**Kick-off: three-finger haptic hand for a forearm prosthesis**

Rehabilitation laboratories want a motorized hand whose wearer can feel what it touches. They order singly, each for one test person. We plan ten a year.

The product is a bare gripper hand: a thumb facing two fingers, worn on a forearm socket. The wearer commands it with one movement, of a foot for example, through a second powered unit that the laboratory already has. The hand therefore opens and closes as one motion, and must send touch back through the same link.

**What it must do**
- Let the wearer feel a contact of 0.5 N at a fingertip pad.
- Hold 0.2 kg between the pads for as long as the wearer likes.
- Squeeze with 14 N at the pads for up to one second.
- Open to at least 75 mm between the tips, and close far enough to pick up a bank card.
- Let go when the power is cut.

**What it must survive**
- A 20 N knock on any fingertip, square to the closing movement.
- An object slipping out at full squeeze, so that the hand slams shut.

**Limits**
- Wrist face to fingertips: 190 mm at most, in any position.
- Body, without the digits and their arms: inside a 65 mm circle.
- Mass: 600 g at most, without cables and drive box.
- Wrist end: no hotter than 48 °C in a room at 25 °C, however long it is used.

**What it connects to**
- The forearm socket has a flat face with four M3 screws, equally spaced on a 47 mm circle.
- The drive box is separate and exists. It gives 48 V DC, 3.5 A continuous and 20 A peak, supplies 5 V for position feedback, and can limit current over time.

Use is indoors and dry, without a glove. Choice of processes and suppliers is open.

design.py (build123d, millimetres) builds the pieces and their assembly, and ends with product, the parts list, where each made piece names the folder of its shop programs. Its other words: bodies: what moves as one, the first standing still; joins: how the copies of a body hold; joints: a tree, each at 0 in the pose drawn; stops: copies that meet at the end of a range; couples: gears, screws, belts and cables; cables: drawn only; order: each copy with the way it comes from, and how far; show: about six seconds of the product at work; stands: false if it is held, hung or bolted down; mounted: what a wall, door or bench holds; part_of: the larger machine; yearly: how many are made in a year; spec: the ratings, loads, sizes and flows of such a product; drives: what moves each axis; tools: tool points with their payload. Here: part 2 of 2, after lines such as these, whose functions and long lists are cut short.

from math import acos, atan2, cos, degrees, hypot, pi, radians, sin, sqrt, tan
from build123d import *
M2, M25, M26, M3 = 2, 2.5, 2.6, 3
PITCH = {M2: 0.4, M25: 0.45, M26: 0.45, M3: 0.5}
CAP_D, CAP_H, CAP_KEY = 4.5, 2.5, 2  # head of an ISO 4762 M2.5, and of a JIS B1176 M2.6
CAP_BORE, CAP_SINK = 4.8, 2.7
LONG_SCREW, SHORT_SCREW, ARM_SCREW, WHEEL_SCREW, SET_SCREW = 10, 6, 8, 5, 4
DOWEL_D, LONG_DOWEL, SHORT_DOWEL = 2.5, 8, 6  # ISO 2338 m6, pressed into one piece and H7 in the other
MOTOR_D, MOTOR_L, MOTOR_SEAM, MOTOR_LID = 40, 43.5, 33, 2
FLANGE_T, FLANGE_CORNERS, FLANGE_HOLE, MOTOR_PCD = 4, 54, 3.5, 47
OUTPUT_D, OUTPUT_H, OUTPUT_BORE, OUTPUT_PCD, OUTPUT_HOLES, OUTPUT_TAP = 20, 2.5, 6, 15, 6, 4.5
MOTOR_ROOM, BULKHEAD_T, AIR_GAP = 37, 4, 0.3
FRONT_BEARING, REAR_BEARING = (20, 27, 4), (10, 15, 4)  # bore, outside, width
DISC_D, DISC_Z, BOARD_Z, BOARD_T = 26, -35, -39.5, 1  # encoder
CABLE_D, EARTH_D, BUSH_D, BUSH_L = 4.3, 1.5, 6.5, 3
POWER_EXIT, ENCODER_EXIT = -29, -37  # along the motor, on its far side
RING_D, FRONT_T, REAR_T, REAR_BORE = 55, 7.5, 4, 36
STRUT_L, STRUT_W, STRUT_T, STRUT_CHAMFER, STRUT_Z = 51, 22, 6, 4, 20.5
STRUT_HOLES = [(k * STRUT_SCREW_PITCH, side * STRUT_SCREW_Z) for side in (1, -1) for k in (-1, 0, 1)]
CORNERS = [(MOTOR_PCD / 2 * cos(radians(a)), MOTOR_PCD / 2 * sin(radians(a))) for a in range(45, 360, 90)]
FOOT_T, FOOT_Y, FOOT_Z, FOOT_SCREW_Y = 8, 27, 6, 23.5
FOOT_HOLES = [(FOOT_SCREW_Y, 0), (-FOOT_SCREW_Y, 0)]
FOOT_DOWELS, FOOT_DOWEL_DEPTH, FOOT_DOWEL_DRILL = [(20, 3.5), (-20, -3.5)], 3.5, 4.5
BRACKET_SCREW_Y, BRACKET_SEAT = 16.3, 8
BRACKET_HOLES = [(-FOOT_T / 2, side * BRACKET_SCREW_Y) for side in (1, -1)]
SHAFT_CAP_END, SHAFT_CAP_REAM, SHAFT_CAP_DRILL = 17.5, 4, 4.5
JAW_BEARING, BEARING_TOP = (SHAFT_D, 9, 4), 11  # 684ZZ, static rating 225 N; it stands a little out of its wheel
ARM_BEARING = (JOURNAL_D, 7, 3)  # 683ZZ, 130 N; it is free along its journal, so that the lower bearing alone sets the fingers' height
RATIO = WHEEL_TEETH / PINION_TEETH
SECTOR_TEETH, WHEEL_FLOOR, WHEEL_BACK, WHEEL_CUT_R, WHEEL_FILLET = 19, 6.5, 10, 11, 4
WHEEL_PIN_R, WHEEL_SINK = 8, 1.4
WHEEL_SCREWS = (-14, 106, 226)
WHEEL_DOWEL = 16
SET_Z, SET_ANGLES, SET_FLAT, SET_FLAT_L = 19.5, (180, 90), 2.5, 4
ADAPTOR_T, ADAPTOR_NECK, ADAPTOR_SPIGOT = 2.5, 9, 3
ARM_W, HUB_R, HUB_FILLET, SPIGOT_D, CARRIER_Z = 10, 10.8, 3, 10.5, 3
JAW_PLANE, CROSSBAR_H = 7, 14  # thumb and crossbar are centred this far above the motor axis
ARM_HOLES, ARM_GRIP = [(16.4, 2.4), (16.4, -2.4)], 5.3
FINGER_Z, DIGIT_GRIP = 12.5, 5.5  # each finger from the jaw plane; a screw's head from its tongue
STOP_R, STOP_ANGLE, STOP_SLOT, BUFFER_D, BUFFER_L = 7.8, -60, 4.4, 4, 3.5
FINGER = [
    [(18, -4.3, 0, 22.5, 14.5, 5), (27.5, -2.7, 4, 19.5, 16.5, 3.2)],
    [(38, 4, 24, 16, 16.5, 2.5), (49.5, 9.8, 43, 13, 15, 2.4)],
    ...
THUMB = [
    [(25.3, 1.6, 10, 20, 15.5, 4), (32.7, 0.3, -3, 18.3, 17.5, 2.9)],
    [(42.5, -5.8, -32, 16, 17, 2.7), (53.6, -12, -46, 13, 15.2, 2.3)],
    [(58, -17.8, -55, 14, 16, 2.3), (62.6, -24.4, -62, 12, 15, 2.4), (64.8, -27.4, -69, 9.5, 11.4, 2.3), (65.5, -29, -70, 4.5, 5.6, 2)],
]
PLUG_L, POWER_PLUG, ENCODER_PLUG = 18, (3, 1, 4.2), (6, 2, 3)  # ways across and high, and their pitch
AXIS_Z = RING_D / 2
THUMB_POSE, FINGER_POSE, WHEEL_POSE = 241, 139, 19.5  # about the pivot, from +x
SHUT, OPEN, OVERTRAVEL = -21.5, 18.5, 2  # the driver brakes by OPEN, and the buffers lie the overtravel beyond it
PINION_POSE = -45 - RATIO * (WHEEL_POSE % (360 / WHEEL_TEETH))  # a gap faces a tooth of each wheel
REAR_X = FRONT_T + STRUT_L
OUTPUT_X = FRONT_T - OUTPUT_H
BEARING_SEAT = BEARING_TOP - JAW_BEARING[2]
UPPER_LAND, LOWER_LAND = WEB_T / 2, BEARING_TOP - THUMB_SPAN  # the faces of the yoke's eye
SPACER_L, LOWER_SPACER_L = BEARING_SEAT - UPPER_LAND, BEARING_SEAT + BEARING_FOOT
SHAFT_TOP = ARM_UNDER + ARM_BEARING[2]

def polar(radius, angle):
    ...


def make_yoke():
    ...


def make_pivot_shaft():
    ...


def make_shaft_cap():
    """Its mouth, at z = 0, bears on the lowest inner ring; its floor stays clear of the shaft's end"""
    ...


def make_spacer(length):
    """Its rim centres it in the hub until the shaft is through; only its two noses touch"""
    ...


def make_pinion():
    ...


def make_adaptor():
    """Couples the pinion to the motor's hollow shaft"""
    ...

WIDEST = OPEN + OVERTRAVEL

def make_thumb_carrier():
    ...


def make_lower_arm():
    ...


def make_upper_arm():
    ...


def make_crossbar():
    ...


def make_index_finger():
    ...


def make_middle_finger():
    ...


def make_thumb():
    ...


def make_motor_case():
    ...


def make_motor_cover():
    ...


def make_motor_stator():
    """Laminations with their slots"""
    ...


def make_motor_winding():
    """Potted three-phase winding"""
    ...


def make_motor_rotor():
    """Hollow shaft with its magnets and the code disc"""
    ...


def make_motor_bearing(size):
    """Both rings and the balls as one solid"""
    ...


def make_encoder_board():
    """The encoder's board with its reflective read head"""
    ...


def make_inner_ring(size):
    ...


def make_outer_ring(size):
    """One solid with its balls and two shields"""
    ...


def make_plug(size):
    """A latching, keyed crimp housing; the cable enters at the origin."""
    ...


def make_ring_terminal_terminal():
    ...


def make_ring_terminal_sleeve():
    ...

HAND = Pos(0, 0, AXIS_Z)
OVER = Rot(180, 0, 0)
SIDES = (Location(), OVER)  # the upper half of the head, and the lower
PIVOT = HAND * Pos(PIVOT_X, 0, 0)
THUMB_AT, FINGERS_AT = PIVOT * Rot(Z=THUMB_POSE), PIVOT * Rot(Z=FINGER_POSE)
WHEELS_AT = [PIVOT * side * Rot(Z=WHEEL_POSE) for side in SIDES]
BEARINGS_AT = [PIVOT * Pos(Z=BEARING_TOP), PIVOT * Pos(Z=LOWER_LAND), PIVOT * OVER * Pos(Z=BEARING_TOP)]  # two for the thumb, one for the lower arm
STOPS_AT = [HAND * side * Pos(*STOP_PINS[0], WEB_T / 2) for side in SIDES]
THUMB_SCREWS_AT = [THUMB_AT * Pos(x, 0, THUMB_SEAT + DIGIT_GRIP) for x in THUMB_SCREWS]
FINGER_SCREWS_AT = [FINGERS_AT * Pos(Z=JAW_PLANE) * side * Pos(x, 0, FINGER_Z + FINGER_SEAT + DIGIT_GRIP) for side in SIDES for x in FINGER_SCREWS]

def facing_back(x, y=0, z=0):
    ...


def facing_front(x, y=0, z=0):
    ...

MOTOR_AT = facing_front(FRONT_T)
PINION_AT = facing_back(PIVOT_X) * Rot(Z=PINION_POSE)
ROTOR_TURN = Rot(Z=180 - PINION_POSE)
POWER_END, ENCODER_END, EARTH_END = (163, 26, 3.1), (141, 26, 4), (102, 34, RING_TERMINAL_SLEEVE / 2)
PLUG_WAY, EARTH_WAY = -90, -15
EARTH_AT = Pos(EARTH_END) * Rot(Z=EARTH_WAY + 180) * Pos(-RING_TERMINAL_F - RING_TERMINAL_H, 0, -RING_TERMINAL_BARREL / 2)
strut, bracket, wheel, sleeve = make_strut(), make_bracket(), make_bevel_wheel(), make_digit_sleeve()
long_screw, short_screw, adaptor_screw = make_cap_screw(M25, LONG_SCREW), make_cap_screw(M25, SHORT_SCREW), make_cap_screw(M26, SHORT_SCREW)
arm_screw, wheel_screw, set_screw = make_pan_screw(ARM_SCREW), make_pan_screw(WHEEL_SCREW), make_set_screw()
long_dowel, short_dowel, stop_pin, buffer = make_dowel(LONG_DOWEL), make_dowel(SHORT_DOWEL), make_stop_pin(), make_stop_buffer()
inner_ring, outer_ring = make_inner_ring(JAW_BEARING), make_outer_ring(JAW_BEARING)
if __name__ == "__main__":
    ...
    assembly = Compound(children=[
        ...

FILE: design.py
        *[HAND * side * Pos(FRONT_T + STRUT_L / 2, 0, STRUT_Z) * strut for side in SIDES],  # Strut
        *[facing_front(CAP_SINK, *p) * long_screw for p in STRUT_HOLES],  # Strut screw
        *[facing_back(REAR_X + REAR_T - CAP_H, *p) * short_screw for p in STRUT_HOLES],  # Rear screw
        MOTOR_AT * make_motor_case(),  # Motor case-1
        MOTOR_AT * make_motor_cover(),  # Motor cover-1
        MOTOR_AT * make_motor_stator(),  # Motor stator-1
        MOTOR_AT * make_motor_winding(),  # Motor winding-1
        MOTOR_AT * make_motor_bearing(FRONT_BEARING),  # Motor front bearing-1
        MOTOR_AT * Pos(Z=BULKHEAD_T - MOTOR_SEAM) * make_motor_bearing(REAR_BEARING),  # Motor rear bearing-1
        MOTOR_AT * Pos(Z=BOARD_Z) * make_encoder_board(),  # Encoder board-1
        MOTOR_AT * ROTOR_TURN * make_motor_rotor(),  # Motor rotor-1
        *[facing_back(FRONT_T + FLANGE_T, *p) * long_screw for p in CORNERS],  # Motor screw
        facing_front(OUTPUT_X) * ROTOR_TURN * make_adaptor(),  # Adaptor-1
        *[facing_front(OUTPUT_X - ADAPTOR_T) * ROTOR_TURN * p * adaptor_screw for p in PolarLocations(OUTPUT_PCD / 2, OUTPUT_HOLES).locations],  # Adaptor screw
        PINION_AT * make_pinion(),  # Pinion-1
        *[PINION_AT * Rot(Z=a) * Pos(SET_FLAT + SET_SCREW, 0, SET_Z) * Rot(Y=90) * set_screw for a in SET_ANGLES],  # Pinion set screw
        HAND * make_yoke(),  # Yoke-1
        *[facing_back(-FOOT_DOWEL_DEPTH, *p) * long_dowel for p in FOOT_DOWELS],  # Yoke dowel
        *[facing_front(CAP_SINK - FOOT_T, *p) * long_screw for p in FOOT_HOLES],  # Yoke screw
        *[place * Pos(Z=BUFFER_L - LONG_DOWEL) * stop_pin for place in STOPS_AT],  # Stop pin
        *[place * buffer for place in STOPS_AT],  # Stop buffer
        PIVOT * make_pivot_shaft(),  # Pivot shaft-1
        PIVOT * OVER * Pos(Z=BEARING_TOP) * make_shaft_cap(),  # Shaft cap-1
        PIVOT * OVER * Pos(Z=SHAFT_CAP_END) * short_screw,  # Shaft screw-1
        *[HAND * side * bracket for side in SIDES],  # Bracket
        *[HAND * side * Pos(*p, BRACKET_SEAT) * short_screw for side in SIDES for p in BRACKET_HOLES],  # Bracket screw
        PIVOT * Pos(Z=UPPER_LAND) * make_spacer(SPACER_L),  # Spacer-1
        PIVOT * Pos(Z=-BEARING_SEAT) * make_spacer(LOWER_SPACER_L),  # Lower spacer-1
        *[place * inner_ring for place in BEARINGS_AT],  # Jaw bearing inner
        *[place * outer_ring for place in BEARINGS_AT],  # Jaw bearing outer
        *[place * wheel for place in WHEELS_AT],  # Bevel wheel
        *[place * Pos(*polar(WHEEL_PIN_R, a), WHEEL_BACK - WHEEL_SINK) * wheel_screw for place in WHEELS_AT for a in WHEEL_SCREWS],  # Wheel screw
        *[place * Pos(*polar(WHEEL_PIN_R, WHEEL_DOWEL), CARRIER_Z) * short_dowel for place in WHEELS_AT],  # Wheel dowel
        THUMB_AT * make_thumb_carrier(),  # Thumb carrier-1
        THUMB_AT * Pos(Z=JAW_PLANE) * make_thumb(),  # Thumb-1
        *[place * long_screw for place in THUMB_SCREWS_AT],  # Thumb screw
        FINGERS_AT * make_lower_arm(),  # Lower arm-1
        FINGERS_AT * Pos(Z=JAW_PLANE) * make_crossbar(),  # Crossbar-1
        FINGERS_AT * make_upper_arm(),  # Upper arm-1
        PIVOT * Pos(Z=SHAFT_TOP) * make_inner_ring(ARM_BEARING),  # Arm bearing inner-1
        PIVOT * Pos(Z=SHAFT_TOP) * make_outer_ring(ARM_BEARING),  # Arm bearing outer-1
        *[FINGERS_AT * Pos(Z=JAW_PLANE) * side * Pos(*p, CROSSBAR_H / 2 + ARM_GRIP) * arm_screw for side in SIDES for p in ARM_HOLES],  # Arm screw
        FINGERS_AT * Pos(Z=JAW_PLANE + FINGER_Z) * make_index_finger(),  # Index finger-1
        FINGERS_AT * Pos(Z=JAW_PLANE - FINGER_Z) * make_middle_finger(),  # Middle finger-1
        *[place * long_screw for place in FINGER_SCREWS_AT],  # Finger screw
        *[place * sleeve for place in THUMB_SCREWS_AT + FINGER_SCREWS_AT],  # Digit sleeve
        Pos(POWER_END) * Rot(Z=PLUG_WAY) * make_plug(POWER_PLUG),  # Power plug-1
        Pos(ENCODER_END) * Rot(Z=PLUG_WAY) * make_plug(ENCODER_PLUG),  # Encoder plug-1
        EARTH_AT * make_ring_terminal_terminal(),  # Earth lug-1
        EARTH_AT * make_ring_terminal_sleeve(),  # Earth sleeve-1
    ])


# ---------------------------------------------------------------- product
def copies(piece, *numbers):
    return [f"{piece}-{n}" for n in numbers]


def made(folder, material, finish):
    return {"folder": folder, "material": material, "finish": finish}


def bought(name, material, finish, grams, **more):
    return {"bought": name, "material": material, "finish": finish, "grams": grams, **more}


def shank(d, length):
    return [{"male": True, "d": d, "pitch": PITCH[d], "from": [0, 0, 0], "to": [0, 0, -length]}]


def put(names, way, travel):
    return {"put": [names] if isinstance(names, str) else names, "from": list(way), "travel": travel}


def at(place, x=0, y=0, z=0):
    return list((place * Pos(x, y, z)).position)


def lead(d, finish, *points):
    return {"d": d, "finish": finish, "through": [["frame", list(p), list(way)] for p, way in points]}


def level(angle):
    return (*polar(1, angle), 0)


def pad_load(digit, pose, pad, z, newtons):
    """What a gripped thing presses back with, square to the pad's radius; + is anticlockwise."""
    way = pose + degrees(atan2(pad[1], pad[0])) + (90 if newtons > 0 else -90)
    return {"on": digit, "newtons": abs(newtons), "at": at(PIVOT * Rot(Z=pose), *pad, z), "way": level(way)}


CAGE_ALLOY, HEAD_ALLOY, STAINLESS = "aluminium 6061-T6", "aluminium 7075-T6", "stainless steel 303"
SKIN = "#f4f2ec rubber paint"  # the digits are sprayed with 0.12 of white polyurethane rubber, which grips with a friction of 0.8 or more
MOTOR = "direct-drive servomotor MDH-4018, 48 V, 0.23 N m continuous, 1.0 N m peak, with 1,296,000-count encoder and commutation tracks"
JAW_BALLS, ARM_BALLS, EARTH = "ball bearing 684ZZ 4 x 9 x 4", "ball bearing 683ZZ 3 x 7 x 3", "crimp ring terminal M3, red, 0.5-1.5 mm2"
MOTOR_PARTS = ["Motor case-1", "Motor cover-1", "Motor stator-1", "Motor winding-1", "Motor front bearing-1", "Motor rear bearing-1", "Encoder board-1", "Motor rotor-1"]
LONG_CAP, SHORT_CAP = [{"bought": f"ISO4762 M2.5x{n}", "finish": "stainless steel"} for n in (LONG_SCREW, SHORT_SCREW)]
BONDED_RINGS = [("Jaw bearing outer-1", "Thumb carrier-1"), ("Jaw bearing outer-2", "Thumb carrier-1"), ("Jaw bearing outer-3", "Lower arm-1"), ("Arm bearing outer-1", "Upper arm-1")]
FRONT, BACK, ABOVE, BELOW = (-1, 0, 0), (1, 0, 0), (0, 0, 1), (0, 0, -1)
MOTOR_RATED, MOTOR_PEAK, MOTOR_RPM, MESH = 0.23, 1.0, 450, 0.97
THUMB_PAD, FINGER_PAD = THUMB[-1][1][:2], FINGER[-2][-1][:2]
PINCH = round(1000 * MOTOR_PEAK * RATIO * MESH / 2 / hypot(*THUMB_PAD))  # newtons between the pads, at the motor's peak
KNOCK = 20  # newtons on a pad along the pivot, ten times the payload's weight


def bearing(kind, n):
    return [f"{kind} bearing outer-{n}", f"{kind} bearing inner-{n}"]


def hub_steps(carrier, n, outward):
    """The wheel's dowel and the bearing in its middle go into a carrier."""
    return [{"put": [carrier]}, put(f"Wheel dowel-{n}", outward, 10), put(bearing("Jaw", 2 * n - 1), outward, 10)]


def wheel_steps(n, outward):
    return [put(f"Bevel wheel-{n}", outward, 10), put(copies("Wheel screw", 3 * n - 2, 3 * n - 1, 3 * n), outward, 10)]


def stop_steps(n, outward):
    return [put(f"Stop pin-{n}", outward, 15), put(f"Stop buffer-{n}", outward, 10)]


product = {
    "name": "Three-finger haptic hand",
    "yearly": 10,
    "pieces": {
        "Front ring": made("front_ring", CAGE_ALLOY, "aluminium"),
        "Rear ring": made("rear_ring", CAGE_ALLOY, "aluminium"),
        "Strut": made("strut", CAGE_ALLOY, "aluminium"),
        "Yoke": made("yoke", HEAD_ALLOY, "aluminium"),
        "Bracket": made("bracket", HEAD_ALLOY, "aluminium"),
        "Pivot shaft": made("pivot_shaft", "stainless steel 420", "stainless steel"),
        "Shaft cap": made("shaft_cap", STAINLESS, "stainless steel"),
        "Stop buffer": made("stop_buffer", "TPU", "black rubber"),
        "Spacer": made("spacer", STAINLESS, "stainless steel"),
        "Lower spacer": made("lower_spacer", STAINLESS, "stainless steel"),
        "Adaptor": made("adaptor", STAINLESS, "stainless steel"),
        "Pinion": made("pinion", "steel C45", "blackened steel"),
        "Bevel wheel": made("bevel_wheel", "steel C45", "steel"),
        "Thumb carrier": made("thumb_carrier", HEAD_ALLOY, "aluminium"),
        "Lower arm": made("lower_arm", HEAD_ALLOY, "aluminium"),
        "Upper arm": made("upper_arm", HEAD_ALLOY, "aluminium"),
        "Crossbar": made("crossbar", HEAD_ALLOY, "aluminium"),
        "Thumb": made("thumb", "PA12", SKIN),
        "Index finger": made("index_finger", "PA12", SKIN),
        "Middle finger": made("middle_finger", "PA12", SKIN),
        "Digit sleeve": made("digit_sleeve", STAINLESS, "stainless steel"),
        # The motor is one sealed unit of 260 g; its parts' shares of that are estimates
        "Motor case": bought(MOTOR, "aluminium", "black paint", 45),
        "Motor cover": bought(MOTOR, "aluminium", "black paint", 11),
        "Motor stator": bought(MOTOR, "electrical steel", "steel", 66),
        "Motor winding": bought(MOTOR, "copper", "copper", 42),
        "Motor front bearing": bought(MOTOR, "bearing steel", "steel", 6),
        "Motor rear bearing": bought(MOTOR, "bearing steel", "steel", 2),
        "Encoder board": bought(MOTOR, "FR4", "green plastic", 3),
        "Motor rotor": bought(MOTOR, "steel", "steel", 85, threads=[
            {"male": False, "d": M26, "pitch": PITCH[M26], "from": [*polar(OUTPUT_PCD / 2, a), OUTPUT_H], "to": [*polar(OUTPUT_PCD / 2, a), OUTPUT_H - OUTPUT_TAP]}
            for a in range(0, 360, 360 // OUTPUT_HOLES)]),
        "Jaw bearing inner": bought(JAW_BALLS, "bearing steel", "steel", 0.3),
        "Jaw bearing outer": bought(JAW_BALLS, "bearing steel", "steel", 0.7),
        "Arm bearing inner": bought(ARM_BALLS, "bearing steel", "steel", 0.15),
        "Arm bearing outer": bought(ARM_BALLS, "bearing steel", "steel", 0.3),
        **{name: LONG_CAP for name in ("Strut screw", "Motor screw", "Yoke screw", "Thumb screw", "Finger screw")},
        **{name: SHORT_CAP for name in ("Rear screw", "Bracket screw", "Shaft screw")},
        "Adaptor screw": bought("socket cap screw JIS B1176 M2.6x6", "stainless steel", "stainless steel", 0.5, threads=shank(M26, SHORT_SCREW)),
        "Arm screw": bought("pan head screw JIS B1111 M2x8", "stainless steel", "stainless steel", 0.25, threads=shank(M2, ARM_SCREW)),
        "Wheel screw": bought("pan head screw JIS B1111 M2x5", "stainless steel", "stainless steel", 0.2, threads=shank(M2, WHEEL_SCREW)),
        "Pinion set screw": {"bought": f"ISO4026 M{M3}x{SET_SCREW}"},
        "Yoke dowel": {"bought": f"ISO2338 {DOWEL_D}x{LONG_DOWEL}"},
        "Stop pin": bought(f"hardened dowel pin {DOWEL_D} m6 x {LONG_DOWEL}, steel, ISO 8734", "hardened steel, 60 HRC", "ground steel", 0.3),
        "Wheel dowel": {"bought": f"ISO2338 {DOWEL_D}x{SHORT_DOWEL}"},
        "Power plug": bought("keyed crimp plug, 3 ways, 4.2 mm pitch, 13 A", "PA6", "white plastic", 2),
        "Encoder plug": bought("keyed crimp plug, 12 ways, 3 mm pitch, 5 A", "PA6", "black plastic", 2),
        "Earth lug": bought(EARTH, "copper, tinned", "tin", 0.42),
        "Earth sleeve": bought(EARTH, "pvc", "#c0281e plastic", 0.08),
    },
    "bodies": {
        "frame": ["Front ring-1"],
        "rotor": ["Motor rotor-1", "Adaptor-1", "Pinion-1", *copies("Adaptor screw", *range(1, OUTPUT_HOLES + 1)), *copies("Pinion set screw", 1, 2)],
        "thumb": ["Thumb carrier-1", "Thumb-1", "Bevel wheel-1", "Wheel dowel-1", *copies("Wheel screw", 1, 2, 3), *copies("Jaw bearing outer", 1, 2), *copies("Thumb screw", 1, 2),
                  *copies("Digit sleeve", 1, 2)],
        "fingers": ["Lower arm-1", "Crossbar-1", "Upper arm-1", "Index finger-1", "Middle finger-1", "Bevel wheel-2", "Wheel dowel-2", "Arm bearing outer-1",
                    *copies("Wheel screw", 4, 5, 6), "Jaw bearing outer-3", *copies("Arm screw", 1, 2, 3, 4), *copies("Finger screw", 1, 2, 3, 4), *copies("Digit sleeve", 3, 4, 5, 6)],
    },
    "joins": [
        *[[pin, "Front ring-1", "press"] for pin in copies("Yoke dowel", 1, 2)],
        *[[pin, "Yoke-1", "press"] for pin in copies("Stop pin", 1, 2)],
        ["Wheel dowel-1", "Thumb carrier-1", "press"],
        ["Wheel dowel-2", "Lower arm-1", "press"],
        # Degrease ring and seat, wet the seat with retaining compound (Loctite 603), press home on both rings, and let it cure for 24 hours.
        *[[ring, hub, how] for ring, hub in BONDED_RINGS for how in ("press", "glue")],
        *[[f"Stop buffer-{n}", f"Stop pin-{n}", "press"] for n in (1, 2)],
        *[[sleeve, digit, "press"] for n, digit in enumerate(("Thumb-1", "Index finger-1", "Middle finger-1"), 1) for sleeve in copies("Digit sleeve", 2 * n - 1, 2 * n)],
    ],
    "joints": [
        {"name": "thumb", "type": "hinge", "on": "frame", "moves": "thumb", "at": at(PIVOT, z=WHEEL_FLOOR), "axis": ABOVE, "range": [SHUT, WIDEST]},
        {"name": "rotor", "type": "hinge", "on": "frame", "moves": "rotor", "at": at(MOTOR_AT), "axis": BACK},
        {"name": "fingers", "type": "hinge", "on": "frame", "moves": "fingers", "at": at(PIVOT, z=-WHEEL_FLOOR), "axis": BELOW, "range": [SHUT, WIDEST]},
    ],
    "couples": [
        {"follows": "rotor", "drive": "thumb", "ratio": -RATIO, "between": ["Pinion-1", "Bevel wheel-1"]},
        {"follows": "fingers", "drive": "rotor", "ratio": -1 / RATIO, "between": ["Bevel wheel-2", "Pinion-1"]},
    ],
    "stops": [{"joint": joint, "at": end, "between": [hub, f"Stop buffer-{n}"]}
              for n, (joint, hub) in enumerate((("thumb", "Thumb carrier-1"), ("fingers", "Lower arm-1")), 1) for end in (SHUT, WIDEST)],
    # The hand has one axis, and the fingers follow it. These torques are the whole axis's: in a pinch each jaw has half, 0.22 N m rated and 0.97 peak.
    "drives": [{"joint": "thumb", "by": ["Motor stator-1", "Motor rotor-1"], "rated": round(MOTOR_RATED * RATIO * MESH, 3), "peak": round(MOTOR_PEAK * RATIO * MESH, 2),
                "speed": MOTOR_RPM * 6 / RATIO, "brake": False}],
    "tools": [{"on": "Thumb-1", "at": at(THUMB_AT, *THUMB_PAD, JAW_PLANE), "payload_kg": 0.2}],
    # Rails, all from the separate servo driver, which is left out:
    #   48 V DC, 3.5 A rated and 20 A peak, behind a fuse and a latching stop button that cuts this rail; the driver limits the motor to 2.3 A rated and 10 A peak.
    #     Its overload guard sums the square of the current: 10 A for 1 s at most (16 K in the winding), 2.3 A rms over any 30 s, and 1.3 A rms over any 15 minutes.
    #     That is 4.3 W, of which the cage sheds 0.25 W/K: motor and wrist ring stay under 43 C in a room of 25 C.
    #   5 V, 0.2 A for the encoder; it stays on when the stop button is pressed.
    # Motor: phases U, V, W from the driver's power stage, through the power plug and the motor's own three-core cable.
    # Encoder: 5 V, 0 V, line-driver pairs A, B, Z, three commutation tracks and the shield, through the encoder plug and its cable to the driver's encoder input.
    #   The tracks give the rotor's phase at power-up, without a move. The empty hand then shuts onto its buffers at 0.3 A, and the count is set there; Z is not used.
    # Frame earth: the green lead, from the motor's case to the driver's earth screw. There is no brake, fan or force sensor, and no wire crosses the pivot.
    "cables": [
        lead(CABLE_D, "black rubber", (at(MOTOR_AT, MOTOR_ROOM / 2, 0, POWER_EXIT), level(90)), (at(MOTOR_AT, MOTOR_D / 2 + BUSH_L, 0, POWER_EXIT), level(90)),
             ((46, 37.5, AXIS_Z), level(27)), ((71, 50, AXIS_Z), level(31)), ((117, 78, AXIS_Z), level(27)), ((155, 70, 15), (0.55, -0.75, -0.35)), (POWER_END, level(PLUG_WAY))),
        lead(CABLE_D, "black rubber", (at(MOTOR_AT, MOTOR_ROOM / 2, 0, ENCODER_EXIT), level(90)), (at(MOTOR_AT, MOTOR_D / 2 + BUSH_L, 0, ENCODER_EXIT), level(90)),
             ((53.5, 37, AXIS_Z), level(28)), ((86, 54.5, AXIS_Z), level(28)), ((112, 67, AXIS_Z), level(20)), ((137, 57, 17), (0.45, -0.75, -0.45)), (ENCODER_END, level(PLUG_WAY))),
        lead(EARTH_D, "#1e7a46 plastic", (at(MOTOR_AT, MOTOR_D / 2, 0, POWER_EXIT + BUSH_D), level(90)), ((45, 42, 14), (0.8, 0.4, -0.45)),
             ((80, 42, 4), (0.92, -0.38, -0.1)), (EARTH_END, level(EARTH_WAY))),
    ],
    "order": [
        {"put": ["Front ring-1"]},
        put(copies("Yoke dowel", 1, 2), FRONT, 10),
        put(MOTOR_PARTS, BACK, 10),
        put(copies("Motor screw", 1, 2, 3, 4), BACK, 45),
        put("Adaptor-1", FRONT, 15),
        put(copies("Adaptor screw", *range(1, OUTPUT_HOLES + 1)), FRONT, 25),
        put("Pinion-1", FRONT, 15),
        *[put(f"Pinion set screw-{n}", (0, *polar(1, a + PINION_POSE)), 10) for n, a in enumerate(SET_ANGLES, 1)],
        put("Strut-1", ABOVE, 10),
        put("Strut-2", BELOW, 10),
        put(copies("Strut screw", *range(1, 7)), FRONT, 15),
        put("Rear ring-1", BACK, 10),
        put(copies("Rear screw", *range(1, 7)), BACK, 10),
        {"group": "thumb fork", "steps": [*hub_steps("Thumb carrier-1", 1, ABOVE), put("Spacer-1", BELOW, 15)]},
        # The thumb's stop pin goes in through the carrier's slot, once the fork is on the eye and before the wheel covers it.
        {"group": "yoke", "steps": [{"put": ["Yoke-1"]}, *stop_steps(2, BELOW), put("@thumb fork", FRONT, 20), *stop_steps(1, ABOVE), *wheel_steps(1, ABOVE),
                                    put("Pivot shaft-1", ABOVE, 30), put(bearing("Jaw", 2), BELOW, 15)]},
        put("@yoke", FRONT, 25),
        put(copies("Yoke screw", 1, 2), FRONT, 15),
        put("Bracket-1", ABOVE, 18),
        put(copies("Bracket screw", 1, 2), ABOVE, 20),
        {"group": "finger wheel", "steps": [*hub_steps("Lower arm-1", 2, BELOW), *wheel_steps(2, BELOW), put("Lower spacer-1", ABOVE, 10), put("Crossbar-1", ABOVE, 10),
                                            put(copies("Arm screw", 3, 4), BELOW, 12)]},
        put("@finger wheel", BELOW, 35),
        put("Shaft cap-1", BELOW, 10),
        put("Shaft screw-1", BELOW, 10),
        put("Bracket-2", BELOW, 18),
        put(copies("Bracket screw", 3, 4), BELOW, 20),
        {"group": "upper arm", "steps": [{"put": ["Upper arm-1"]}, put(bearing("Arm", 1), BELOW, 10)]},
        put("@upper arm", ABOVE, 10),
        put(copies("Arm screw", 1, 2), ABOVE, 12),
        put("Index finger-1", ABOVE, 15),
        put(copies("Digit sleeve", 3, 4), ABOVE, 15),
        put(copies("Finger screw", 1, 2), ABOVE, 15),
        put("Middle finger-1", BELOW, 15),
        put(copies("Digit sleeve", 5, 6), BELOW, 15),
        put(copies("Finger screw", 3, 4), BELOW, 15),
        put("Thumb-1", level(THUMB_POSE), 25),
        put(copies("Digit sleeve", 1, 2), ABOVE, 15),
        put(copies("Thumb screw", 1, 2), ABOVE, 15),
        put(["Power plug-1", "Encoder plug-1"], ABOVE, 10),
        put(["Earth lug-1", "Earth sleeve-1"], ABOVE, 10),
    ],
    "show": [
        {"move": {"thumb": OPEN}, "seconds": 1.2},
        {"move": {"thumb": SHUT}, "seconds": 1.5},
        {"move": {"thumb": OPEN / 2}, "seconds": 0.8},
        {"move": {"thumb": SHUT}, "seconds": 0.8},
        {"move": {"thumb": OPEN}, "seconds": 1},
        {"move": {"thumb": 0}, "seconds": 0.7},
    ],
    "stands": False,
    "mounted": ["Rear ring-1"],  # by its four M3 holes
    "part_of": "forearm prosthesis",
    "spec": {
        "grams": 520,
        "volts": 48,
        "mates": [["Rear ring-1", f"PCD {MOTOR_PCD}"]],
        "loads": [pad_load("Thumb-1", THUMB_POSE, THUMB_PAD, JAW_PLANE, PINCH),
                  pad_load("Index finger-1", FINGER_POSE, FINGER_PAD, JAW_PLANE + FINGER_Z, -PINCH / 2),
                  pad_load("Middle finger-1", FINGER_POSE, FINGER_PAD, JAW_PLANE - FINGER_Z, -PINCH / 2),
                  {"on": "Thumb-1", "newtons": KNOCK, "at": at(THUMB_AT, *THUMB_PAD, JAW_PLANE), "way": BELOW},
                  {"on": "Index finger-1", "newtons": KNOCK, "at": at(FINGERS_AT, *FINGER_PAD, JAW_PLANE + FINGER_Z), "way": ABOVE}],
    },
}
